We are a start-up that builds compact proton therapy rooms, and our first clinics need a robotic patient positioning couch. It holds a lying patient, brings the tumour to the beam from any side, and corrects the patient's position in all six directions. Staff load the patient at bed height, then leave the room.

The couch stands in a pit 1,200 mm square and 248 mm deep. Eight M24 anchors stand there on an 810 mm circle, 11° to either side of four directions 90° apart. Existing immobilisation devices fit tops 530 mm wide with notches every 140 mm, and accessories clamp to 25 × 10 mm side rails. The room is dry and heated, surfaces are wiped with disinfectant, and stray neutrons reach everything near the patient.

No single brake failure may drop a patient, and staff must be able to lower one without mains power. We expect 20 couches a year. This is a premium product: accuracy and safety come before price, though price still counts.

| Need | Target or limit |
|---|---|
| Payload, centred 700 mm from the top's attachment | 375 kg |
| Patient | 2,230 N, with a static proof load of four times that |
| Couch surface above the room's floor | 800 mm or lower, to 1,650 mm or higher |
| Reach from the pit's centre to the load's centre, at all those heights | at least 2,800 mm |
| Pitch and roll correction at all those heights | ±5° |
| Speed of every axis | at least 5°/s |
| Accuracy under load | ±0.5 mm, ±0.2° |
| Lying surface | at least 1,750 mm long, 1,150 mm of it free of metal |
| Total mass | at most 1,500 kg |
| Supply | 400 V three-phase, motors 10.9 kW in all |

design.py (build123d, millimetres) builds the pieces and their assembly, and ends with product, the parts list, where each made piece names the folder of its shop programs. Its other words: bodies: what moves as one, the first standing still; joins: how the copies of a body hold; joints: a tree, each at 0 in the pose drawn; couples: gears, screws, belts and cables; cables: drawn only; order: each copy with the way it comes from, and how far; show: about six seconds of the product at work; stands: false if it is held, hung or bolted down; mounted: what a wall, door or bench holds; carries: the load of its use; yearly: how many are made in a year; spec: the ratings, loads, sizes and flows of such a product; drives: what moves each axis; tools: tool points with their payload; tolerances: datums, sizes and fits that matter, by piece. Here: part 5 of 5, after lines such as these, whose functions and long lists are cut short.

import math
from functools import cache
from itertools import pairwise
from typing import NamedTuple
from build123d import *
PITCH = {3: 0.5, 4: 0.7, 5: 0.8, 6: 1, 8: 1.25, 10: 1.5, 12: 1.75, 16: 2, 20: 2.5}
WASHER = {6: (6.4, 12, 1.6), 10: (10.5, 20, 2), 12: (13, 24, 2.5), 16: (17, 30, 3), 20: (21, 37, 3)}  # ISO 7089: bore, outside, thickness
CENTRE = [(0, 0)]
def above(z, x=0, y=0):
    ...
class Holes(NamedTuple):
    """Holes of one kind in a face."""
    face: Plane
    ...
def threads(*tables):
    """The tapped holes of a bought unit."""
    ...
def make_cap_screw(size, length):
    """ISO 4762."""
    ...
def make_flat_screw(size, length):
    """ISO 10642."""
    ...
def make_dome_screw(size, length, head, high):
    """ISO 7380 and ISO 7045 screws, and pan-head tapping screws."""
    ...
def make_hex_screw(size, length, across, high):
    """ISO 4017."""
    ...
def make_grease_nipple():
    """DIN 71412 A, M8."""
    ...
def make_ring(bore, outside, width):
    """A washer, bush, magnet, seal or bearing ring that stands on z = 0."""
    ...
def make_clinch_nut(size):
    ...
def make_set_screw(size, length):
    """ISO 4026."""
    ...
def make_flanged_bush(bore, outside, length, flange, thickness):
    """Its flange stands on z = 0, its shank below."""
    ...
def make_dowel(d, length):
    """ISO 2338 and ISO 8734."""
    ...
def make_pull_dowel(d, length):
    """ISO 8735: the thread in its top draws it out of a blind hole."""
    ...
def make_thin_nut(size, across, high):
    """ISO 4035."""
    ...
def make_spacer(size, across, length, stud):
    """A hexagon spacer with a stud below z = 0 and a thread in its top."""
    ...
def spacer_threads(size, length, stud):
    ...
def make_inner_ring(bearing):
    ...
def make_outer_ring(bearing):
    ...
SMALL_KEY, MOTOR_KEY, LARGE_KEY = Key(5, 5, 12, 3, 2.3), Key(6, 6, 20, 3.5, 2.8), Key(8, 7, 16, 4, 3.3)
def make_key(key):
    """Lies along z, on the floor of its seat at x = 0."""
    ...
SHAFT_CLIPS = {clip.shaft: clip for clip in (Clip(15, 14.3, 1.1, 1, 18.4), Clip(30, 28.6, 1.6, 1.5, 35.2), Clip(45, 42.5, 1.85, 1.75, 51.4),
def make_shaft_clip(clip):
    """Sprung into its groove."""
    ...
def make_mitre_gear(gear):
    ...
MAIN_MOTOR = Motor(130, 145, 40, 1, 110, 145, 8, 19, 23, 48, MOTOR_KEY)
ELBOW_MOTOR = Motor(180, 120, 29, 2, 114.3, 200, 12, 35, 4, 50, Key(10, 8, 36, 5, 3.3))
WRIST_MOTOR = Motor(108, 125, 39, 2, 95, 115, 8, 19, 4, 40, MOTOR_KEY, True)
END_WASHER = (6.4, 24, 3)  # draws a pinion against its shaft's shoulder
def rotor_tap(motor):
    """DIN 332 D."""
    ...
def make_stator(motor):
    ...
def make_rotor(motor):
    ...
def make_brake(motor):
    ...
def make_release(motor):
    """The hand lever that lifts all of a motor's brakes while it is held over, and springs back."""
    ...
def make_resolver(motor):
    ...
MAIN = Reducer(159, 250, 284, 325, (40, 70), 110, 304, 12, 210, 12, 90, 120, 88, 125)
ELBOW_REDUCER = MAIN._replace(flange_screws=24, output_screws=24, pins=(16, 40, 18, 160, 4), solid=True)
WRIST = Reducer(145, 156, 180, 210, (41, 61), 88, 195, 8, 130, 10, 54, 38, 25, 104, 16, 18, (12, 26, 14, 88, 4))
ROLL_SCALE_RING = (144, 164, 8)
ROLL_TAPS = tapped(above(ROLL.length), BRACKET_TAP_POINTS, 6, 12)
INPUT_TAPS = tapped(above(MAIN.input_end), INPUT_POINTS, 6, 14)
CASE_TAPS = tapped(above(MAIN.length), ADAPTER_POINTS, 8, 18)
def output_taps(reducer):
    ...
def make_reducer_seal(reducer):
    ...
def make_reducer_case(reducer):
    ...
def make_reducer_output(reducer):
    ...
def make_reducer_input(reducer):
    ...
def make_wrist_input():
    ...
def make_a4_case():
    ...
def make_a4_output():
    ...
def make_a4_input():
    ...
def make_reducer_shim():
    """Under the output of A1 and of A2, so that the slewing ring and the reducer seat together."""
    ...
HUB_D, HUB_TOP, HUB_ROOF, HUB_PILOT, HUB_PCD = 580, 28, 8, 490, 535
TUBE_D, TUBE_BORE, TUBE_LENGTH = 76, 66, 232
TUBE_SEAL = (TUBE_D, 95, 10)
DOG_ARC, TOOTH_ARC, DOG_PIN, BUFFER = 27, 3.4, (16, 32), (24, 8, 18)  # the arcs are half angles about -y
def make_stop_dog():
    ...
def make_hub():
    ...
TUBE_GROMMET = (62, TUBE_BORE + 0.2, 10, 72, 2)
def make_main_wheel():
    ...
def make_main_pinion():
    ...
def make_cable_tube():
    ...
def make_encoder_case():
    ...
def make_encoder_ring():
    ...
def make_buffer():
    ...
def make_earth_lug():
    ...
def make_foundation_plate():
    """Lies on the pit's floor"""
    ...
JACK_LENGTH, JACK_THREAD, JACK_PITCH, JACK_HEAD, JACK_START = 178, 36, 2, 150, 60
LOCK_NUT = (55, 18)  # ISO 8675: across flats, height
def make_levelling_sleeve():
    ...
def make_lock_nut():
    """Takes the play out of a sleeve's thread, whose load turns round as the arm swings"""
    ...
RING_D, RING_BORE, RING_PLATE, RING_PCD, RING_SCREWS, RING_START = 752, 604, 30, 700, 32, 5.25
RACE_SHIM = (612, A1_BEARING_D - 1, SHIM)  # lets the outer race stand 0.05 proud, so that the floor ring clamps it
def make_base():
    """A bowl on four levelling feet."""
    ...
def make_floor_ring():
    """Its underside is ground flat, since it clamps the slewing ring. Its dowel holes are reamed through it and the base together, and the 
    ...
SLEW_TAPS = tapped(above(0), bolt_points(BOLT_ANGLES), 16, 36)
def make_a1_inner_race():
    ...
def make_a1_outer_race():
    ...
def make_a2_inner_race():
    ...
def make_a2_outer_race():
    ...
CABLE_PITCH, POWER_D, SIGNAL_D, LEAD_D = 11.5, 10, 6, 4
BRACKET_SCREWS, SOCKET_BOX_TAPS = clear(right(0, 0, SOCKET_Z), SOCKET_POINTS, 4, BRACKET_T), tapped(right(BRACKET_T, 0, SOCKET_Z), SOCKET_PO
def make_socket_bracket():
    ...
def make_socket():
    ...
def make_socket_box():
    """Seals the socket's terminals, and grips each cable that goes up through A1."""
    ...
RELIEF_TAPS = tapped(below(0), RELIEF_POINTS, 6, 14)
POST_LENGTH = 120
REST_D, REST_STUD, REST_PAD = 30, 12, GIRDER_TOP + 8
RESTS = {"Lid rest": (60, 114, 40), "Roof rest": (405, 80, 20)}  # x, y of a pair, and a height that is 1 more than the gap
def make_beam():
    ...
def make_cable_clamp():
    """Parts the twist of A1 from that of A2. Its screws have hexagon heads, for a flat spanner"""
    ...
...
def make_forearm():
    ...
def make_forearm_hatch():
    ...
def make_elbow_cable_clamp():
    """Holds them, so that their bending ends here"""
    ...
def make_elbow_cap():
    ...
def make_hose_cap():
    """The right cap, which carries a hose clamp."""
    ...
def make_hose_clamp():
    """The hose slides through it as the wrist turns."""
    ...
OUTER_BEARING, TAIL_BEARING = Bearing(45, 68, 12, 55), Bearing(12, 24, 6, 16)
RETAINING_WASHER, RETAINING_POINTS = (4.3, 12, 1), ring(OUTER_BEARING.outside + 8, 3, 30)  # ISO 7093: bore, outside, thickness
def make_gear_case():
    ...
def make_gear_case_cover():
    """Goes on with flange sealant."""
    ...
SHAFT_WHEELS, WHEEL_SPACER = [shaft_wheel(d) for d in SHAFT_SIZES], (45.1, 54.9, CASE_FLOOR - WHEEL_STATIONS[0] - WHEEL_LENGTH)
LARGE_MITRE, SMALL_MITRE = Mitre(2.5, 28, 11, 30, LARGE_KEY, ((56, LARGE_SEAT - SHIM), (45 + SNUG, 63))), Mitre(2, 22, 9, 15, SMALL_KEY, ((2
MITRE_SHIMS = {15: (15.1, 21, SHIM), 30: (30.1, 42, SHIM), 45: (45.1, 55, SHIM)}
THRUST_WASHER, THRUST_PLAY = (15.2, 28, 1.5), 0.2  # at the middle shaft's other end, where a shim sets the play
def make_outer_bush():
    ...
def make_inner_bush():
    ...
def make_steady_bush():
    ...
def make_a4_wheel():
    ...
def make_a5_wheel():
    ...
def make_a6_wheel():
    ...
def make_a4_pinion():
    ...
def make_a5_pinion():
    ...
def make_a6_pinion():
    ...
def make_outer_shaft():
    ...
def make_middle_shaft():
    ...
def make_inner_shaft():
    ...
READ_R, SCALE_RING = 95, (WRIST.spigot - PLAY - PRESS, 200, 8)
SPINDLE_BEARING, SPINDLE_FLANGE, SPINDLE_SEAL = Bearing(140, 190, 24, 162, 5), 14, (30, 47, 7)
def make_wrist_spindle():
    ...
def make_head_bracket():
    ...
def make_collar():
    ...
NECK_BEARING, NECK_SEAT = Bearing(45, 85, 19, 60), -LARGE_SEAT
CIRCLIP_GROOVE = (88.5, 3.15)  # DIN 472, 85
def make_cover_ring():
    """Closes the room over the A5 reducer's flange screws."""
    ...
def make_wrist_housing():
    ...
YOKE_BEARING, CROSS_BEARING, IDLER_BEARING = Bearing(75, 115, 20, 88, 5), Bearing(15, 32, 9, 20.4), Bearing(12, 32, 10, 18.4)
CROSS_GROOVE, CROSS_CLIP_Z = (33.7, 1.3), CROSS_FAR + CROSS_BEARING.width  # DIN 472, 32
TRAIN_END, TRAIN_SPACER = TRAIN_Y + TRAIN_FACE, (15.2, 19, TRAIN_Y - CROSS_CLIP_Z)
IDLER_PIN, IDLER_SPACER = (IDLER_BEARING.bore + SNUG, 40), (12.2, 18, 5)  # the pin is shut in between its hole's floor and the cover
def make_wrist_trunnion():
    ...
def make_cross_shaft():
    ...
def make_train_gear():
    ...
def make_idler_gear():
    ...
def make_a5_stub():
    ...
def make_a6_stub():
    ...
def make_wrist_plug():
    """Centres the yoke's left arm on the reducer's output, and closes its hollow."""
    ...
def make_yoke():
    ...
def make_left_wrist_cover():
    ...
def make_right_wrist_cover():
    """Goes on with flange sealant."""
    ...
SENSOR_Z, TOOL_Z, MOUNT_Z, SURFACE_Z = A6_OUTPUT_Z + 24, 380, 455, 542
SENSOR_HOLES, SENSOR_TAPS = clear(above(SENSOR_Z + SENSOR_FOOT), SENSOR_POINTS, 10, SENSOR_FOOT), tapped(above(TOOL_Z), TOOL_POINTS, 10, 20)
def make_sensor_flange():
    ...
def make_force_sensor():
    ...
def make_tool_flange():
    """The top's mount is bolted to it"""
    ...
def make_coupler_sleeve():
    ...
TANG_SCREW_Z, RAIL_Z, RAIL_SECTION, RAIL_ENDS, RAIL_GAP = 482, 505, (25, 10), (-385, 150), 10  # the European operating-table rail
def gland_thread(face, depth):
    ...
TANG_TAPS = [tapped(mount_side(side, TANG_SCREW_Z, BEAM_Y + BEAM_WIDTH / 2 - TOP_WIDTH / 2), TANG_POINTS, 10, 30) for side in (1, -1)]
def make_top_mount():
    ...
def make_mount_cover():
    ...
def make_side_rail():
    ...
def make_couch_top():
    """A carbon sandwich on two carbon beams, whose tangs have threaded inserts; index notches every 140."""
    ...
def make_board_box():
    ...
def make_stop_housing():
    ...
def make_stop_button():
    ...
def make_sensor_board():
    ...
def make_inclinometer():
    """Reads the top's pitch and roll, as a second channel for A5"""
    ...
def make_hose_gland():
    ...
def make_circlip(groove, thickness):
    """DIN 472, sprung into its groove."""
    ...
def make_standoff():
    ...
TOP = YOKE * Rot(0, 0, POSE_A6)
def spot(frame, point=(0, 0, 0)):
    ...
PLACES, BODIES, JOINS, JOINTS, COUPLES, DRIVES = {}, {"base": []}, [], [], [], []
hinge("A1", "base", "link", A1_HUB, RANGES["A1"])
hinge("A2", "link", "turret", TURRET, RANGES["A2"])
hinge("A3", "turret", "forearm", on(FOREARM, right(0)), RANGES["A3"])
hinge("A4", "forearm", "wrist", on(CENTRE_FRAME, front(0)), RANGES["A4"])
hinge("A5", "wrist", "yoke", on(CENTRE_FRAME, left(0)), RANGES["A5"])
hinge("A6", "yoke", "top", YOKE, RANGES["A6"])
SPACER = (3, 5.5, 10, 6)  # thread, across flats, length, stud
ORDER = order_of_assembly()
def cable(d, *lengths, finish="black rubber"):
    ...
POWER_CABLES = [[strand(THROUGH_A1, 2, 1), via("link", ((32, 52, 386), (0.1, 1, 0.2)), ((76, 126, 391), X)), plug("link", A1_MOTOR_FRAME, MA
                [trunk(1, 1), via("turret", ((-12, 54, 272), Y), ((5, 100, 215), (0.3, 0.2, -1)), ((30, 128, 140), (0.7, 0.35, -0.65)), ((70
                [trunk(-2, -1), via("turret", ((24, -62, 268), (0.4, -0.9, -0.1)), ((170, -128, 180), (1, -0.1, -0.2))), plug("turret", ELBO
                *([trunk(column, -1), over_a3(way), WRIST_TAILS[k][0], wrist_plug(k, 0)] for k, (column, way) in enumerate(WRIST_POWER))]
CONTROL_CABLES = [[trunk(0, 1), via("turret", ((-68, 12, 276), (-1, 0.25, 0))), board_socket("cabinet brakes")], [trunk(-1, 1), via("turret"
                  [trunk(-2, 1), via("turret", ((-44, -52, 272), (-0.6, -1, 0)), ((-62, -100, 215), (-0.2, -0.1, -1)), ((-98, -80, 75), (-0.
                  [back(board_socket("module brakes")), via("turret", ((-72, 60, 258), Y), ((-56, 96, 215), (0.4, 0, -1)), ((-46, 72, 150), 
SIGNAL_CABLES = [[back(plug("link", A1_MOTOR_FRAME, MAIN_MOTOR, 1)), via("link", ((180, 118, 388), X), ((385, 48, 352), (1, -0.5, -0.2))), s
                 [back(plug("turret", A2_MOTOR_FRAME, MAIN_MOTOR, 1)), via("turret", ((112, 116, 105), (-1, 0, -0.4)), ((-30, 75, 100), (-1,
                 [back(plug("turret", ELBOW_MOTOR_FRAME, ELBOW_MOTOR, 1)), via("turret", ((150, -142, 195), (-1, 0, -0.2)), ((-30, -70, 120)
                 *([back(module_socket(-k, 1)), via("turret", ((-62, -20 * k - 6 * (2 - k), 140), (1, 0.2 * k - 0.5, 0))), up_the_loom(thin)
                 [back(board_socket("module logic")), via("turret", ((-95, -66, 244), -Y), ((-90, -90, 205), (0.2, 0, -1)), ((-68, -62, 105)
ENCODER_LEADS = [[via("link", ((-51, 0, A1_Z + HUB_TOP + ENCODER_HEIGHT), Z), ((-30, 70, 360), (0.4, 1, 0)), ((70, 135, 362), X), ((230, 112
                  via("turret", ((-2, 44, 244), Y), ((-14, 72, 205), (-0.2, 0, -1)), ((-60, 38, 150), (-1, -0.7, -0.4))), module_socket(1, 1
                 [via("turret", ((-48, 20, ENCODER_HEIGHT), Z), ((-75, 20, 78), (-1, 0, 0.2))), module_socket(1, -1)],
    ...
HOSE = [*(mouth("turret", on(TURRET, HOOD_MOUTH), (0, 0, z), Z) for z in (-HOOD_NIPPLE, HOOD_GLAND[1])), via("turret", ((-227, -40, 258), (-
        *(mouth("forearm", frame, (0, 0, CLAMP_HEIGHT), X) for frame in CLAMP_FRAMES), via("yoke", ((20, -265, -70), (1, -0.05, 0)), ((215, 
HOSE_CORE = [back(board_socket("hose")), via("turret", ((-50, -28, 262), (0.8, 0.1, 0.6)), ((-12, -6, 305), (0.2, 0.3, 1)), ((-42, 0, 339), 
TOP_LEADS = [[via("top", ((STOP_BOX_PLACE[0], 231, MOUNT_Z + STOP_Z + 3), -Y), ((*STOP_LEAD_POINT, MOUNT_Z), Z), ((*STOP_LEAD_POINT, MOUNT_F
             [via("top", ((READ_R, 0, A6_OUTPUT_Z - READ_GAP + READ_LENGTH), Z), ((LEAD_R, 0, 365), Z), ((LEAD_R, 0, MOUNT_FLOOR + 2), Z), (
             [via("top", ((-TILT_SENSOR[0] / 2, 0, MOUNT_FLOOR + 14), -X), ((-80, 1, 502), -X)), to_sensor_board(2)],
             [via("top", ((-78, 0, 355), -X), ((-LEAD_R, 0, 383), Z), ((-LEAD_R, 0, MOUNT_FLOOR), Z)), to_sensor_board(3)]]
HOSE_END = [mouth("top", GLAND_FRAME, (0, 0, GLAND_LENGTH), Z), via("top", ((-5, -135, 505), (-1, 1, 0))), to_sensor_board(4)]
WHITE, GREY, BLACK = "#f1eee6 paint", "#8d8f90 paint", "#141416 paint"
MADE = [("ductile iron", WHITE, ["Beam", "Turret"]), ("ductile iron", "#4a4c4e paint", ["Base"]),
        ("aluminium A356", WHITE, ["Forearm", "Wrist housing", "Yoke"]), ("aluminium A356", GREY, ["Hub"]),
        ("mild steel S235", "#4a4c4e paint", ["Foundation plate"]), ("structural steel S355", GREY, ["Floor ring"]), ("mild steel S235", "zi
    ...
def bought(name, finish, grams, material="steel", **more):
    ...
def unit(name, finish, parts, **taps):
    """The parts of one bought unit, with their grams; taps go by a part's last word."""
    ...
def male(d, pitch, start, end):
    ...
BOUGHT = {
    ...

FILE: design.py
    **{f"{size} {end} ring": {"bought": f"BEARING {size}"} for size in ("6002", "6201", "6901") for end in ("inner", "outer")},
    **{f"{size} {end} ring": bought(f"sealed ball bearing {size}-2RS", "steel", round(grams * share)) for size, grams in (("6015", 640), ("6209", 420), ("61909", 140), ("61928", 1700), ("61840", 2700)) for end, share in (("inner", 0.4), ("outer", 0.6))},
    **unit("crossed-roller slewing ring 490 x 660 x 60, preloaded, sealed and greased for life", "steel", {"A1 inner race": 39000}, race=[SLEW_TAPS]), **unit("crossed-roller slewing ring 490 x 660 x 60, preloaded, sealed and greased for life", "steel", {"A1 outer race": 21000}),
    **unit("crossed-roller slewing ring 400 x 576 x 58, preloaded, sealed and greased for life", "steel", {"A2 outer race": 26000}, race=[SLEW_TAPS]), **unit("crossed-roller slewing ring 400 x 576 x 58, preloaded, sealed and greased for life", "steel", {"A2 inner race": 23000}),
    **unit("sealed hollow cycloidal reducer size 325, 159:1, 3800 N m at 1 rpm, 4250 to start and stop", "blackened steel", {"Main reducer case": 15500, "Main reducer output": 28000, "Main reducer input": 4500},
           output=[output_taps(MAIN)], input=[INPUT_TAPS]),
    **unit("sealed solid cycloidal reducer size 325, 159:1, 11000 N m at 1 rpm, 12250 to start and stop", "blackened steel", {"Elbow reducer case": 17000, "Elbow reducer output": 31000, "Elbow reducer input": 9000},
           case=[CASE_TAPS], output=[output_taps(ELBOW_REDUCER)], input=[INPUT_TAPS]),
    **unit("sealed three-crank cycloidal reducer 210 x 104, 145:1, 3600 N m at 1 rpm, 4000 to start and stop, main bearings for 4000 N m of tilt", "blackened steel",
           {"Wrist reducer case": 7200, "Wrist reducer output": 13200, "Wrist reducer input": 600}, output=[output_taps(WRIST)]),
    **unit("sealed single-stage cycloidal reducer 252 x 110 with a 34 hollow shaft, 153:1, 3650 N m at 1 rpm, 4050 to start and stop, main bearings for 5700 N m of tilt", "blackened steel",
           {"A4 reducer case": 9000, "A4 reducer output": 16500, "A4 reducer input": 2000}, case=[ROLL_TAPS]),
    **unit("planetary gearbox size 115, 7:1", "steel", {"Planetary case": 5500, "Planetary output": 900, "Planetary sun": 450}, case=PLANET_TAPS),
    **unit("servo motor 130 frame, 400 V 2 kW 12 N m, with 24 V brake, hand release, resolver and PTC thermal protector", BLACK,
           {"Main stator": 7000, "Main rotor": 3200, "Main brake": 1800, "Main resolver": 400, "Main release": 110}, rotor=[rotor_tap(MAIN_MOTOR)]),
    **unit("servo motor 180 frame, 400 V 3 kW 18 N m, with two 24 V brakes, hand release, resolver and PTC thermal protector", BLACK,
           {"Elbow stator": 12000, "Elbow rotor": 6000, "Elbow brake": 3000, "Elbow second brake": 3000, "Elbow resolver": 400, "Elbow release": 140}),
    **unit("servo motor 108 frame, 400 V 1.3 kW 8.5 N m, with two 24 V brakes, hand release, resolver and PTC thermal protector", BLACK,
           {"Wrist stator": 4300, "Wrist rotor": 2000, "Wrist brake": 1100, "Wrist second brake": 1100, "Wrist resolver": 400, "Wrist release": 100}, rotor=[rotor_tap(WRIST_MOTOR)]),
    **unit("absolute hollow-shaft encoder, 76 bore, 24 V", "aluminium", {"Encoder case": 350, "Encoder ring": 200}),
    "Scale ring": bought("magnetic scale ring 180 x 200 x 8", "blackened steel", 370), "Elbow scale ring": bought("magnetic scale ring 284 x 304 x 8", "blackened steel", 580),
    "A4 scale ring": bought("magnetic scale ring 144 x 164 x 8", "blackened steel", 300), "Read head nut": {"bought": "ISO4035 M10x1"},
    "Read head": bought("magnetic read head M10 x 1 with spanner flats, 24 V", "stainless steel", 20, threads=male(10, 1, 0, READ_LENGTH - READ_FLATS[1])), "Inclinometer": bought("two-axis inclinometer, 0.01 degree, 24 V, RS-485", "aluminium", 90, "aluminium"),
    "Large mitre gear": bought("hardened mitre gear, module 2.5, 28 teeth", "steel", 320), "Small mitre gear": bought("hardened mitre gear, module 2, 22 teeth", "steel", 85),
    "Outer bush": bought("PTFE-lined plain bush 30 x 34 x 20", "bronze", 29, "bronze"), "Inner bush": bought("PTFE-lined flanged plain bush 15 x 17 x 16", "bronze", 8, "bronze"),
    "Steady bush": bought("PTFE-lined plain bush 15 x 17 x 15", "bronze", 6, "bronze"), "Thrust washer": bought("PTFE-lined thrust washer 15 x 28 x 1.5", "bronze", 5, "bronze"),
    "Circlip": bought("circlip DIN 472 85 x 3", "blackened steel", 25, "spring steel", flexible=True), "Small circlip": bought("circlip DIN 472 32 x 1.2", "blackened steel", 2.2, "spring steel", flexible=True),
    "Reducer shim": bought("laminated shim 90 x 249 x 1", "steel", 320), "Race shim": bought("laminated shim 612 x 659 x 1", "steel", 370),
    "End washer": bought("shaft end washer 6.4 x 24 x 3", "zinc steel", 10), "Idler spacer": bought("spacer ring 12.2 x 18 x 5", "steel", 5),
    "Retaining washer": bought("large washer ISO 7093 M4, 4.3 x 12 x 1", "zinc steel", 0.8),
    "Train spacer": bought("spacer ring 15.2 x 19 x 6", "steel", 5), "Wheel spacer": bought("support washer DIN 988 45 x 55 x 2", "steel", 12),
    "Lock nut": bought("thin nut ISO 8675 M36 x 2", "zinc steel", 220, threads=threads(Holes(above(0), CENTRE, JACK_THREAD, LOCK_NUT[1], JACK_THREAD, LOCK_NUT[1], JACK_PITCH))),
    "Main O-ring": bought("O-ring 279 x 3 NBR", "black rubber", 8, "rubber NBR"), "Wrist O-ring": bought("O-ring 175 x 3 NBR", "black rubber", 5, "rubber NBR"),
    "Hub seal": bought("lip seal 580 x 604 x 12 NBR", "black rubber", 330, "rubber NBR"), "Tube seal": bought("lip seal 76 x 95 x 10 NBR", "black rubber", 40, "rubber NBR"),
    "Shaft seal": bought("lip seal 30 x 47 x 7 NBR", "black rubber", 10, "rubber NBR"),
    "Buffer": bought("polyurethane buffer pad 24 x 18 x 8", "#c8902a plastic", 4, "TPU"), "Idler pin": bought("hardened pin ISO 8734 12 m6 x 40", "steel", 35),
    "Drain plug": {"bought": "ISO4026 M8x8"}, "Grease nipple": bought("grease nipple DIN 71412 A M8", "zinc steel", 4, threads=male(8, PITCH[8], 0, -5.5)),
    **{name: bought(f"domed rubber buffer {REST_D} x {height} with M8 stud", "black rubber", 14 + 0.7 * height, "rubber NR", threads=male(8, PITCH[8], 0, -REST_STUD)) for name, (*_, height) in RESTS.items()},
    "Tube grommet": bought("snap-in grommet for a 66 bore", "black plastic", 7, "PA6"), "Elbow grommet": bought("rubber grommet for a 50 hole", "black rubber", 14, "rubber EPDM"),
    "Earth lug": bought("angled earth terminal lug 16 mm2, M6", "copper", 20, "copper"), "Elbow cable clamp": bought("split strain relief clamp for eight cables, M6 inserts", "black plastic", 100, "PA6", threads=threads(SADDLE_TAPS)),
    "Loom clamp": bought("split strain relief clamp for fifteen cables", "black plastic", 160, "PA6"),
    "Standoff": {"bought": "STANDOFF M3x10"}, "Magnet": {"bought": "MAGNET 10x10"}, "Hood screw": {"bought": "TAPPING 4.2x13"},
    "Post": bought("hexagon spacer M6 x 120, male and female", "zinc steel", 80, threads=spacer_threads(6, POST_LENGTH, 10)),
    "Carrier post": bought("hexagon spacer M6 x 200, male and female", "zinc steel", 135, threads=spacer_threads(6, CARRIER_POST, 10)),
    "Board spacer": bought("hexagon spacer M3 x 10, male and female", "brass", 2, "brass", threads=spacer_threads(SPACER[0], *SPACER[2:])),
    "Rail spacer": bought("round spacer 6.4 x 16 x 10", "stainless steel", 13),
    "Socket": bought("heavy-duty modular socket, size 24B, 500 V 16 A, with earth contact", "grey paint", 420, "aluminium"),
    "Socket box": bought("rear housing for a size 24B socket, IP65, with nine sealing cable glands", "grey paint", 380, "aluminium", threads=threads(SOCKET_BOX_TAPS)),
    "Resolver module": bought("resolver and encoder interface module with brake feed-through, 24 V 6 W, battery-backed", "dark grey plastic", 350, "PC"),
    "Force sensor": bought("six-axis force and torque sensor, 24 V, 10 kN, 4000 N m", "aluminium", 6500, threads=threads(SENSOR_TAPS)),
    # The couch top is laid up and cured by a composites maker.
    "Couch top": bought("carbon-fibre proton couch top, 530 wide", "#101113 plastic", 14000, "carbon fibre", threads=threads(*TANG_TAPS)),
    "Cable clamp": bought("strain relief clamp for ten cables, M6 inserts", "black plastic", 100, "PA6", threads=threads(RELIEF_TAPS)),
    "Hose clamp": bought("hose holder for 30 mm hose", "black plastic", 60, "PA6"), "Hose gland": bought("hose gland M36 x 1.5", "black plastic", 35, "PA6", threads=male(GLAND_THREAD, GLAND_PITCH, 0, GLAND_LENGTH)),
    "Hood gland": bought("hose gland M36 x 1.5 with cable grip", "#f1eee6 plastic", 25, "PA6", threads=male(GLAND_THREAD, GLAND_PITCH, 0, -HOOD_NIPPLE)),
    "Gland nut": bought("lock nut M36 x 1.5", "black plastic", 4, "PA6", threads=threads(gland_thread(above(HOOD_NUT[1]), HOOD_NUT[1]))),
    "Stop button": bought("emergency stop button 22 mm, two NC contacts, 24 V", "#d0182c plastic", 45, "PC", threads=male(22, 1, 0, -14)),
    "Stop button nut": bought("panel nut M22 x 1", "black plastic", 3, "PA6", threads=threads(Holes(above(6), CENTRE, 22, 6, 22, 6, 1))),
}


def copies(name, piece):
    return [place * piece for place in PLACES[name]]


if __name__ == "__main__":
    assembly = Compound(children=[
        *copies("Base", make_base()),  # Base
        *copies("Cable tube", make_cable_tube()),  # Cable tube
        *copies("Floor ring", make_floor_ring()),  # Floor ring
        *copies("Levelling sleeve", make_levelling_sleeve()),  # Levelling sleeve
        *copies("Main wheel", make_main_wheel()),  # Main wheel
        *copies("Hub", make_hub()),  # Hub
        *copies("Main pinion", make_main_pinion()),  # Main pinion
        *copies("Socket bracket", make_socket_bracket()),  # Socket bracket
        *copies("Foundation plate", make_foundation_plate()),  # Foundation plate
        *copies("Beam", make_beam()),  # Beam
        *copies("Link shell", make_link_shell()),  # Link shell
        *copies("Lid frame", make_lid_frame()),  # Lid frame
        *copies("Side bush", make_side_bush()),  # Side bush
        *copies("Board carrier", make_board_carrier()),  # Board carrier
        *copies("Brake board", make_brake_board()),  # Brake board
        *copies("Input hub", make_input_hub()),  # Input hub
        *copies("Elbow adapter", make_elbow_adapter()),  # Elbow adapter
        *copies("Turret", make_turret()),  # Turret
        *copies("Forearm", make_forearm()),  # Forearm
        *copies("Gear case", make_gear_case()),  # Gear case
        *copies("Wrist housing", make_wrist_housing()),  # Wrist housing
        *copies("Yoke", make_yoke()),  # Yoke
        *copies("Outer shaft", make_outer_shaft()),  # Outer shaft
        *copies("Middle shaft", make_middle_shaft()),  # Middle shaft
        *copies("Inner shaft", make_inner_shaft()),  # Inner shaft
        *copies("Collar", make_collar()),  # Collar
        *copies("A5 stub", make_a5_stub()),  # A5 stub
        *copies("Wrist plug", make_wrist_plug()),  # Wrist plug
        *copies("Wrist trunnion", make_wrist_trunnion()),  # Wrist trunnion
        *copies("Cross shaft", make_cross_shaft()),  # Cross shaft
        *copies("Train gear", make_train_gear()),  # Train gear
        *copies("Idler gear", make_idler_gear()),  # Idler gear
        *copies("A6 stub", make_a6_stub()),  # A6 stub
        *copies("Right wrist cover", make_right_wrist_cover()),  # Right wrist cover
        *copies("A4 pinion", make_a4_pinion()),  # A4 pinion
        *copies("A4 wheel", make_a4_wheel()),  # A4 wheel
        *copies("A5 pinion", make_a5_pinion()),  # A5 pinion
        *copies("A5 wheel", make_a5_wheel()),  # A5 wheel
        *copies("A6 pinion", make_a6_pinion()),  # A6 pinion
        *copies("A6 wheel", make_a6_wheel()),  # A6 wheel
        *copies("Gear case cover", make_gear_case_cover()),  # Gear case cover
        *copies("Elbow trunnion", make_elbow_trunnion()),  # Elbow trunnion
        *copies("Elbow plug", make_elbow_plug()),  # Elbow plug
        *copies("Top mount", make_top_mount()),  # Top mount
        *copies("Coupler sleeve", make_coupler_sleeve()),  # Coupler sleeve
        *copies("Sensor board", make_sensor_board()),  # Sensor board
        *copies("Stop housing", make_stop_housing()),  # Stop housing
        *copies("Tool flange", make_tool_flange()),  # Tool flange
        *copies("Cover ring", make_cover_ring()),  # Cover ring
        *copies("Forearm hatch", make_forearm_hatch()),  # Forearm hatch
        *copies("Sensor flange", make_sensor_flange()),  # Sensor flange
        *copies("Board box", make_board_box()),  # Board box
        *copies("Side rail", make_side_rail()),  # Side rail
        *copies("Mount cover", make_mount_cover()),  # Mount cover
        *copies("Elbow cap", make_elbow_cap()),  # Elbow cap
        *copies("Hose cap", make_hose_cap()),  # Hose cap
        *copies("Turret lid", make_turret_lid()),  # Turret lid
        *copies("Hood", make_hood()),  # Hood
        *copies("Left wrist cover", make_left_wrist_cover()),  # Left wrist cover
        *copies("Link lid", make_link_lid()),  # Link lid
        *copies("Belly pan", make_belly_pan()),  # Belly pan
        *copies("Stop dog", make_stop_dog()),  # Stop dog
        *copies("Wrist spindle", make_wrist_spindle()),  # Wrist spindle
        *copies("Head bracket", make_head_bracket()),  # Head bracket
        *copies("Lock nut", make_lock_nut()),  # Lock nut
        *copies("Buffer", make_buffer()),  # Buffer
        *copies("Reducer shim", make_reducer_shim()),  # Reducer shim
        *copies("Race shim", make_ring(*RACE_SHIM)),  # Race shim
        *copies("A1 outer race", make_a1_outer_race()),  # A1 outer race
        *copies("A1 inner race", make_a1_inner_race()),  # A1 inner race
        *copies("Dowel 8x20", make_dowel(8, 20)),  # Dowel 8x20
        *copies("Dowel 8x30", make_dowel(8, 30)),  # Dowel 8x30
        *copies("Dowel 8x40", make_dowel(8, 40)),  # Dowel 8x40
        *copies("Dowel 16x32", make_dowel(*DOG_PIN)),  # Dowel 16x32
        *copies("Dowel 12x26", make_pull_dowel(*WRIST.pins[:2])),  # Dowel 12x26
        *copies("Dowel 16x40", make_pull_dowel(*ELBOW_REDUCER.pins[:2])),  # Dowel 16x40
        *copies("Grease nipple", make_grease_nipple()),  # Grease nipple
        *copies("Main reducer case", make_reducer_case(MAIN)),  # Main reducer case
        *copies("Main reducer output", make_reducer_output(MAIN)),  # Main reducer output
        *copies("Main reducer input", make_reducer_input(MAIN)),  # Main reducer input
        *copies("Main O-ring", make_reducer_seal(MAIN)),  # Main O-ring
        *copies("Main stator", make_stator(MAIN_MOTOR)),  # Main stator
        *copies("Main rotor", make_rotor(MAIN_MOTOR)),  # Main rotor
        *copies("Main brake", make_brake(MAIN_MOTOR)),  # Main brake
        *copies("Main resolver", make_resolver(MAIN_MOTOR)),  # Main resolver
        *copies("Main release", make_release(MAIN_MOTOR)),  # Main release
        *copies("End washer", make_ring(*END_WASHER)),  # End washer
        *copies("Encoder case", make_encoder_case()),  # Encoder case
        *copies("Encoder ring", make_encoder_ring()),  # Encoder ring
        *copies("Tube seal", make_ring(TUBE_D - 0.4, TUBE_SEAL[1] + 0.3, TUBE_SEAL[2])),  # Tube seal
        *copies("Tube grommet", make_flanged_bush(*TUBE_GROMMET)),  # Tube grommet
        *copies("Hub seal", make_ring(HUB_D - 0.8, RING_BORE + 0.5, 12)),  # Hub seal
        *copies("Clinch nut M4", make_clinch_nut(4)),  # Clinch nut M4
        *copies("Socket", make_socket()),  # Socket
        *copies("Socket box", make_socket_box()),  # Socket box
        *copies("Washer M16", make_ring(*WASHER[16])),  # Washer M16
        *copies("Washer M20", make_ring(*WASHER[20])),  # Washer M20
        *copies("A2 inner race", make_a2_inner_race()),  # A2 inner race
        *copies("A2 outer race", make_a2_outer_race()),  # A2 outer race
        *copies("Post", make_spacer(6, 10, POST_LENGTH, 10)),  # Post
        *copies("Lid rest", make_rest(RESTS["Lid rest"][2])),  # Lid rest
        *copies("Roof rest", make_rest(RESTS["Roof rest"][2])),  # Roof rest
        *copies("Carrier post", make_spacer(6, 10, CARRIER_POST, 10)),  # Carrier post
        *copies("Loom clamp", make_loom_clamp()),  # Loom clamp
        *copies("Cable clamp", make_cable_clamp()),  # Cable clamp
        *copies("Standoff", make_standoff()),  # Standoff
        *copies("Resolver module", make_resolver_module()),  # Resolver module
        *copies("Elbow reducer case", make_reducer_case(ELBOW_REDUCER)),  # Elbow reducer case
        *copies("Elbow reducer output", make_reducer_output(ELBOW_REDUCER)),  # Elbow reducer output
        *copies("Elbow reducer input", make_reducer_input(ELBOW_REDUCER)),  # Elbow reducer input
        *copies("Planetary case", make_planet_case()),  # Planetary case
        *copies("Planetary output", make_planet_output()),  # Planetary output
        *copies("Planetary sun", make_planet_sun()),  # Planetary sun
        *copies("Earth lug", make_earth_lug()),  # Earth lug
        *copies("Large mitre gear", make_mitre_gear(LARGE_MITRE)),  # Large mitre gear
        *copies("Small mitre gear", make_mitre_gear(SMALL_MITRE)),  # Small mitre gear
        *copies("Inner bush", make_inner_bush()),  # Inner bush
        *copies("Key 8x7x16", make_key(LARGE_KEY)),  # Key 8x7x16
        *copies("6209 inner ring", make_inner_ring(NECK_BEARING)),  # 6209 inner ring
        *copies("6209 outer ring", make_outer_ring(NECK_BEARING)),  # 6209 outer ring
        *copies("Key 5x5x12", make_key(SMALL_KEY)),  # Key 5x5x12
        *copies("Wrist reducer case", make_reducer_case(WRIST)),  # Wrist reducer case
        *copies("Wrist reducer output", make_reducer_output(WRIST)),  # Wrist reducer output
        *copies("Wrist reducer input", make_wrist_input()),  # Wrist reducer input
        *copies("A4 reducer case", make_a4_case()),  # A4 reducer case
        *copies("A4 reducer output", make_a4_output()),  # A4 reducer output
        *copies("A4 reducer input", make_a4_input()),  # A4 reducer input
        *copies("A4 scale ring", make_ring(*ROLL_SCALE_RING)),  # A4 scale ring

        *copies("61928 inner ring", make_inner_ring(SPINDLE_BEARING)),  # 61928 inner ring
        *copies("61928 outer ring", make_outer_ring(SPINDLE_BEARING)),  # 61928 outer ring
        *copies("Shaft seal", make_ring(SPINDLE_SEAL[0] - 0.4, SPINDLE_SEAL[1] + 0.3, SPINDLE_SEAL[2])),  # Shaft seal
        *copies("Steady bush", make_steady_bush()),  # Steady bush
        *copies("Thrust washer", make_ring(*THRUST_WASHER)),  # Thrust washer
        *copies("Shim 15", make_ring(*MITRE_SHIMS[15])),  # Shim 15
        *copies("Shim 30", make_ring(*MITRE_SHIMS[30])),  # Shim 30
        *copies("Shim 45", make_ring(*MITRE_SHIMS[45])),  # Shim 45
        *copies("Wrist O-ring", make_reducer_seal(WRIST)),  # Wrist O-ring
        *copies("Outer bush", make_outer_bush()),  # Outer bush
        *copies("Circlip", make_circlip(CIRCLIP_GROOVE[0], 3)),  # Circlip
        *copies("Scale ring", make_ring(*SCALE_RING)),  # Scale ring
        *copies("Washer M10", make_ring(*WASHER[10])),  # Washer M10
        *copies("Read head", make_read_head()),  # Read head
        *copies("Read head nut", make_thin_nut(*READ_NUT)),  # Read head nut
        *copies("Drain plug", make_set_screw(8, 8)),  # Drain plug
        *copies("6002 inner ring", make_inner_ring(CROSS_BEARING)),  # 6002 inner ring
        *copies("6002 outer ring", make_outer_ring(CROSS_BEARING)),  # 6002 outer ring
        *copies("Idler pin", make_dowel(*IDLER_PIN)),  # Idler pin
        *copies("6201 inner ring", make_inner_ring(IDLER_BEARING)),  # 6201 inner ring
        *copies("6201 outer ring", make_outer_ring(IDLER_BEARING)),  # 6201 outer ring
        *copies("Small circlip", make_circlip(CROSS_GROOVE[0], 1.2)),  # Small circlip
        *copies("6015 inner ring", make_inner_ring(YOKE_BEARING)),  # 6015 inner ring
        *copies("6015 outer ring", make_outer_ring(YOKE_BEARING)),  # 6015 outer ring
        *copies("Idler spacer", make_ring(*IDLER_SPACER)),  # Idler spacer
        *copies("Train spacer", make_ring(*TRAIN_SPACER)),  # Train spacer
        *copies("Wheel spacer", make_ring(*WHEEL_SPACER)),  # Wheel spacer
        *copies("Shaft clip 15", make_shaft_clip(SHAFT_CLIPS[15])),  # Shaft clip 15
        *copies("Shaft clip 30", make_shaft_clip(SHAFT_CLIPS[30])),  # Shaft clip 30
        *copies("Shaft clip 45", make_shaft_clip(SHAFT_CLIPS[45])),  # Shaft clip 45
        *copies("Shaft clip 140", make_shaft_clip(SHAFT_CLIPS[140])),  # Shaft clip 140
        *copies("Shaft clip 200", make_shaft_clip(SHAFT_CLIPS[200])),  # Shaft clip 200
        *copies("Retaining washer", make_ring(*RETAINING_WASHER)),  # Retaining washer
        *copies("Wrist stator", make_stator(WRIST_MOTOR)),  # Wrist stator
        *copies("Wrist rotor", make_rotor(WRIST_MOTOR)),  # Wrist rotor
        *copies("Wrist brake", make_brake(WRIST_MOTOR)),  # Wrist brake
        *copies("Wrist second brake", make_brake(WRIST_MOTOR)),  # Wrist second brake
        *copies("Wrist resolver", make_resolver(WRIST_MOTOR)),  # Wrist resolver
        *copies("Wrist release", make_release(WRIST_MOTOR)),  # Wrist release
        *copies("Elbow cable clamp", make_elbow_cable_clamp()),  # Elbow cable clamp
        *copies("61909 inner ring", make_inner_ring(OUTER_BEARING)),  # 61909 inner ring
        *copies("61909 outer ring", make_outer_ring(OUTER_BEARING)),  # 61909 outer ring
        *copies("6901 inner ring", make_inner_ring(TAIL_BEARING)),  # 6901 inner ring
        *copies("6901 outer ring", make_outer_ring(TAIL_BEARING)),  # 6901 outer ring
        *copies("Elbow stator", make_stator(ELBOW_MOTOR)),  # Elbow stator
        *copies("Elbow rotor", make_rotor(ELBOW_MOTOR)),  # Elbow rotor
        *copies("Elbow brake", make_brake(ELBOW_MOTOR)),  # Elbow brake
        *copies("Elbow second brake", make_brake(ELBOW_MOTOR)),  # Elbow second brake
        *copies("Elbow resolver", make_resolver(ELBOW_MOTOR)),  # Elbow resolver
        *copies("Elbow release", make_release(ELBOW_MOTOR)),  # Elbow release
        *copies("Washer M12", make_ring(*WASHER[12])),  # Washer M12
        *copies("61840 inner ring", make_inner_ring(ELBOW_BEARING)),  # 61840 inner ring
        *copies("61840 outer ring", make_outer_ring(ELBOW_BEARING)),  # 61840 outer ring
        *copies("Elbow grommet", make_flanged_bush(*ELBOW_GROMMET)),  # Elbow grommet
        *copies("Elbow scale ring", make_ring(*ELBOW_SCALE_RING)),  # Elbow scale ring
        *copies("Hood gland", make_hood_gland()),  # Hood gland
        *copies("Gland nut", make_ring(GLAND_THREAD, *HOOD_NUT)),  # Gland nut
        *copies("Hose gland", make_hose_gland()),  # Hose gland
        *copies("Board spacer", make_spacer(*SPACER)),  # Board spacer
        *copies("Stop button", make_stop_button()),  # Stop button
        *copies("Stop button nut", make_ring(22, 29, 6)),  # Stop button nut
        *copies("Force sensor", make_force_sensor()),  # Force sensor
        *copies("Inclinometer", make_inclinometer()),  # Inclinometer
        *copies("Couch top", make_couch_top()),  # Couch top
        *copies("Rail spacer", make_ring(6.4, 16, RAIL_GAP)),  # Rail spacer
        *copies("Magnet", make_ring(0, *MAGNET)),  # Magnet
        *copies("Clinch nut M6", make_clinch_nut(6)),  # Clinch nut M6
        *copies("Hose clamp", make_hose_clamp()),  # Hose clamp
        *copies("Washer M6", make_ring(*WASHER[6])),  # Washer M6
        *copies("Hood screw", make_dome_screw(4.2, 13, 8, 3.5)),  # Hood screw
        *copies("Button screw M6x12", make_dome_screw(6, 12, 10.5, 3.3)),  # Button screw M6x12
        *copies("Hex screw M6x16", make_hex_screw(6, 16, 10, 4)),  # Hex screw M6x16
        *copies("Hex screw M6x25", make_hex_screw(6, 25, 10, 4)),  # Hex screw M6x25
        *copies("Flat screw M4x12", make_flat_screw(4, 12)),  # Flat screw M4x12
        *copies("Flat screw M5x12", make_flat_screw(5, 12)),  # Flat screw M5x12
        *copies("Flat screw M5x16", make_flat_screw(5, 16)),  # Flat screw M5x16
        *copies("Flat screw M6x12", make_flat_screw(6, 12)),  # Flat screw M6x12
        *copies("Flat screw M6x30", make_flat_screw(6, 30)),  # Flat screw M6x30
        *copies("Flat screw M8x16", make_flat_screw(8, 16)),  # Flat screw M8x16
        *copies("Flat screw M10x40", make_flat_screw(10, 40)),  # Flat screw M10x40
        *copies("Pan screw M3x6", make_dome_screw(3, 6, 5.6, 2.4)),  # Pan screw M3x6
        *copies("Screw M4x8", make_cap_screw(4, 8)),  # Screw M4x8
        *copies("Screw M4x12", make_cap_screw(4, 12)),  # Screw M4x12
        *copies("Screw M4x16", make_cap_screw(4, 16)),  # Screw M4x16
        *copies("Screw M5x12", make_cap_screw(5, 12)),  # Screw M5x12
        *copies("Screw M5x35", make_cap_screw(5, 35)),  # Screw M5x35
        *copies("Screw M6x12", make_cap_screw(6, 12)),  # Screw M6x12
        *copies("Screw M6x16", make_cap_screw(6, 16)),  # Screw M6x16
        *copies("Screw M6x20", make_cap_screw(6, 20)),  # Screw M6x20
        *copies("Screw M6x25", make_cap_screw(6, 25)),  # Screw M6x25
        *copies("Screw M6x30", make_cap_screw(6, 30)),  # Screw M6x30
        *copies("Screw M6x35", make_cap_screw(6, 35)),  # Screw M6x35
        *copies("Screw M6x50", make_cap_screw(6, 50)),  # Screw M6x50
        *copies("Screw M6x60", make_cap_screw(6, 60)),  # Screw M6x60
        *copies("Screw M8x25", make_cap_screw(8, 25)),  # Screw M8x25
        *copies("Screw M8x30", make_cap_screw(8, 30)),  # Screw M8x30
        *copies("Screw M8x35", make_cap_screw(8, 35)),  # Screw M8x35
        *copies("Screw M8x45", make_cap_screw(8, 45)),  # Screw M8x45
        *copies("Screw M10x12", make_cap_screw(10, 12)),  # Screw M10x12
        *copies("Screw M10x25", make_cap_screw(10, 25)),  # Screw M10x25
        *copies("Screw M10x30", make_cap_screw(10, 30)),  # Screw M10x30
        *copies("Screw M10x35", make_cap_screw(10, 35)),  # Screw M10x35
        *copies("Screw M10x40", make_cap_screw(10, 40)),  # Screw M10x40
        *copies("Screw M10x45", make_cap_screw(10, 45)),  # Screw M10x45
        *copies("Screw M10x65", make_cap_screw(10, 65)),  # Screw M10x65
        *copies("Screw M12x30", make_cap_screw(12, 30)),  # Screw M12x30
        *copies("Screw M12x35", make_cap_screw(12, 35)),  # Screw M12x35
        *copies("Screw M12x40", make_cap_screw(12, 40)),  # Screw M12x40
        *copies("Screw M12x45", make_cap_screw(12, 45)),  # Screw M12x45
        *copies("Screw M12x50", make_cap_screw(12, 50)),  # Screw M12x50
        *copies("Screw M12x55", make_cap_screw(12, 55)),  # Screw M12x55
        *copies("Screw M12x110", make_cap_screw(12, 110)),  # Screw M12x110
        *copies("Screw M16x40", make_cap_screw(16, 40)),  # Screw M16x40
        *copies("Screw M16x80", make_cap_screw(16, 80)),  # Screw M16x80
        *copies("Screw M16x90", make_cap_screw(16, 90)),  # Screw M16x90
        *copies("Screw M20x200", make_cap_screw(20, 200)),  # Screw M20x200
    ])

product = {
    "name": "Six-axis robotic patient positioner",
    "yearly": 20,
    "pieces": {**{name: {"folder": name.lower().replace(" ", "_"), "material": material, "finish": finish} for material, finish, names in MADE for name in names}, **BOUGHT},
    "bodies": BODIES,
    "joins": JOINS,
    "joints": JOINTS,
    "couples": COUPLES,
    "drives": DRIVES,
    "tools": [{"on": "Couch top-1", "at": spot(TOP, (700, 0, SURFACE_Z)), "payload_kg": 375}],
    "carries": [{"on": ["Couch top-1"], "newtons": 2230}],
    # Rails, all from the cabinet through the socket in the pit:
    #   400 V three-phase from six servo drives, 16 A peak each on 4 x 1.5 mm2: one power cable to each motor's first socket. The cabinet holds their fuses and reads the motors' PTCs.
    #   Earth: the socket's contact bonds the base, each power cable its motor and link, and a cable of its own the turret's hub, at the earth lug.
    #   24 V 9 A for the brakes: the first control cable, 12 x 0.75 mm2. No brake core touches a rail that stays live.
    #   24 V 2 A for logic, with the data pairs and both stop loops: the second control cable, to the brake board, which fuses 1 A each for the resolver module and the top.
    # Ten spring brakes, 24 V 0.9 A each, one on A1 and A2 and two on A3 to A6; either of a pair holds the load. Each has a core of its own from a safe output of the cabinet, which reads its current and tests it alone.
    #   They form two channels of five, with one of each pair in each; a channel's return is switched too, so no single short holds a brake open. With 13 m of cable they get 22.2 V.
    #   The brake board clamps each at 37 V, so it closes in 50 ms. One cable goes on to the resolver module, and from there each motor's signal cable.
    # Resolvers and the A1 to A4 output encoders: inputs of the resolver module, on a cable to the brake board.
    # Force sensor, inclinometer and the A6 read head: the sensor board, on 24 V 1 A and a data pair in the hose.
    # Stop button: two NC contacts, each in a loop of its own through the sensor board, the hose and the brake board to the cabinet's safety relay. It drops the brakes while the drives stop and hold, then cuts all six drives.
    # Rescue without mains: the cabinet's battery feeds drives and brakes, and lowers the top at creep speed while a key is turned and a button is held.
    # Rescue after any other fault needs no current: a 10 mm hexagon crank goes into the motor's tail and takes the load, and the motor's release lever is held over; let go, it sets the brakes again.
    #   A3 lies behind the right elbow cap, which pulls off by hand: 3 turns a degree, with 45 N at most on a 200 crank. A4 to A6 lie behind the forearm's hatch, A1 and A2 under their lids.
    "cables": [*(cable(POWER_D, *way, finish="orange rubber") for way in POWER_CABLES), *(cable(POWER_D, *way) for way in CONTROL_CABLES), *(cable(SIGNAL_D, *way, finish="green rubber") for way in SIGNAL_CABLES),
               *(cable(LEAD_D, *way) for way in (*ENCODER_LEADS, *TOP_LEADS)), cable(HOSE_D, *HOSE, finish="#f1eee6 plastic"), cable(SIGNAL_D, *HOSE_CORE), cable(SIGNAL_D, *HOSE_END)],
    "order": ORDER,
    "show": [{"move": {"A1": 25, "A2": -45, "A3": -14, "A5": -14, "A6": 55}, "seconds": 1.5}, {"move": {"A1": -20, "A2": 10, "A3": 18, "A5": 18, "A6": -60}, "seconds": 2},
             {"move": {"A4": 6, "A5": 13, "A6": -130}, "seconds": 1.2}, {"move": {"A1": 0, "A2": 0, "A3": 0, "A4": 0, "A5": 0, "A6": 0}, "seconds": 1.5}],
    "stands": False,
    "mounted": ["Foundation plate-1"],
    # Where two or more dowels join two pieces, the pair is screwed together and reamed as one, the finished holes of one leading the reamer; it then stays a pair.
    # So too the reducers of A3, A5 and A6: they come with their outputs' dowel holes 0.4 under size, which are opened through forearm, yoke and sensor flange once the screws are tight.
    "tolerances": {"together": [["Floor ring", "Base"], *(["Stop dog", holder] for holder in ("Base", "Beam", "Hub")), ["Gear case", "Forearm"], ["Gear case cover", "Gear case"]]},
    "spec": {"grams": 1173000, "volts": 400, "watts": 10900},
}
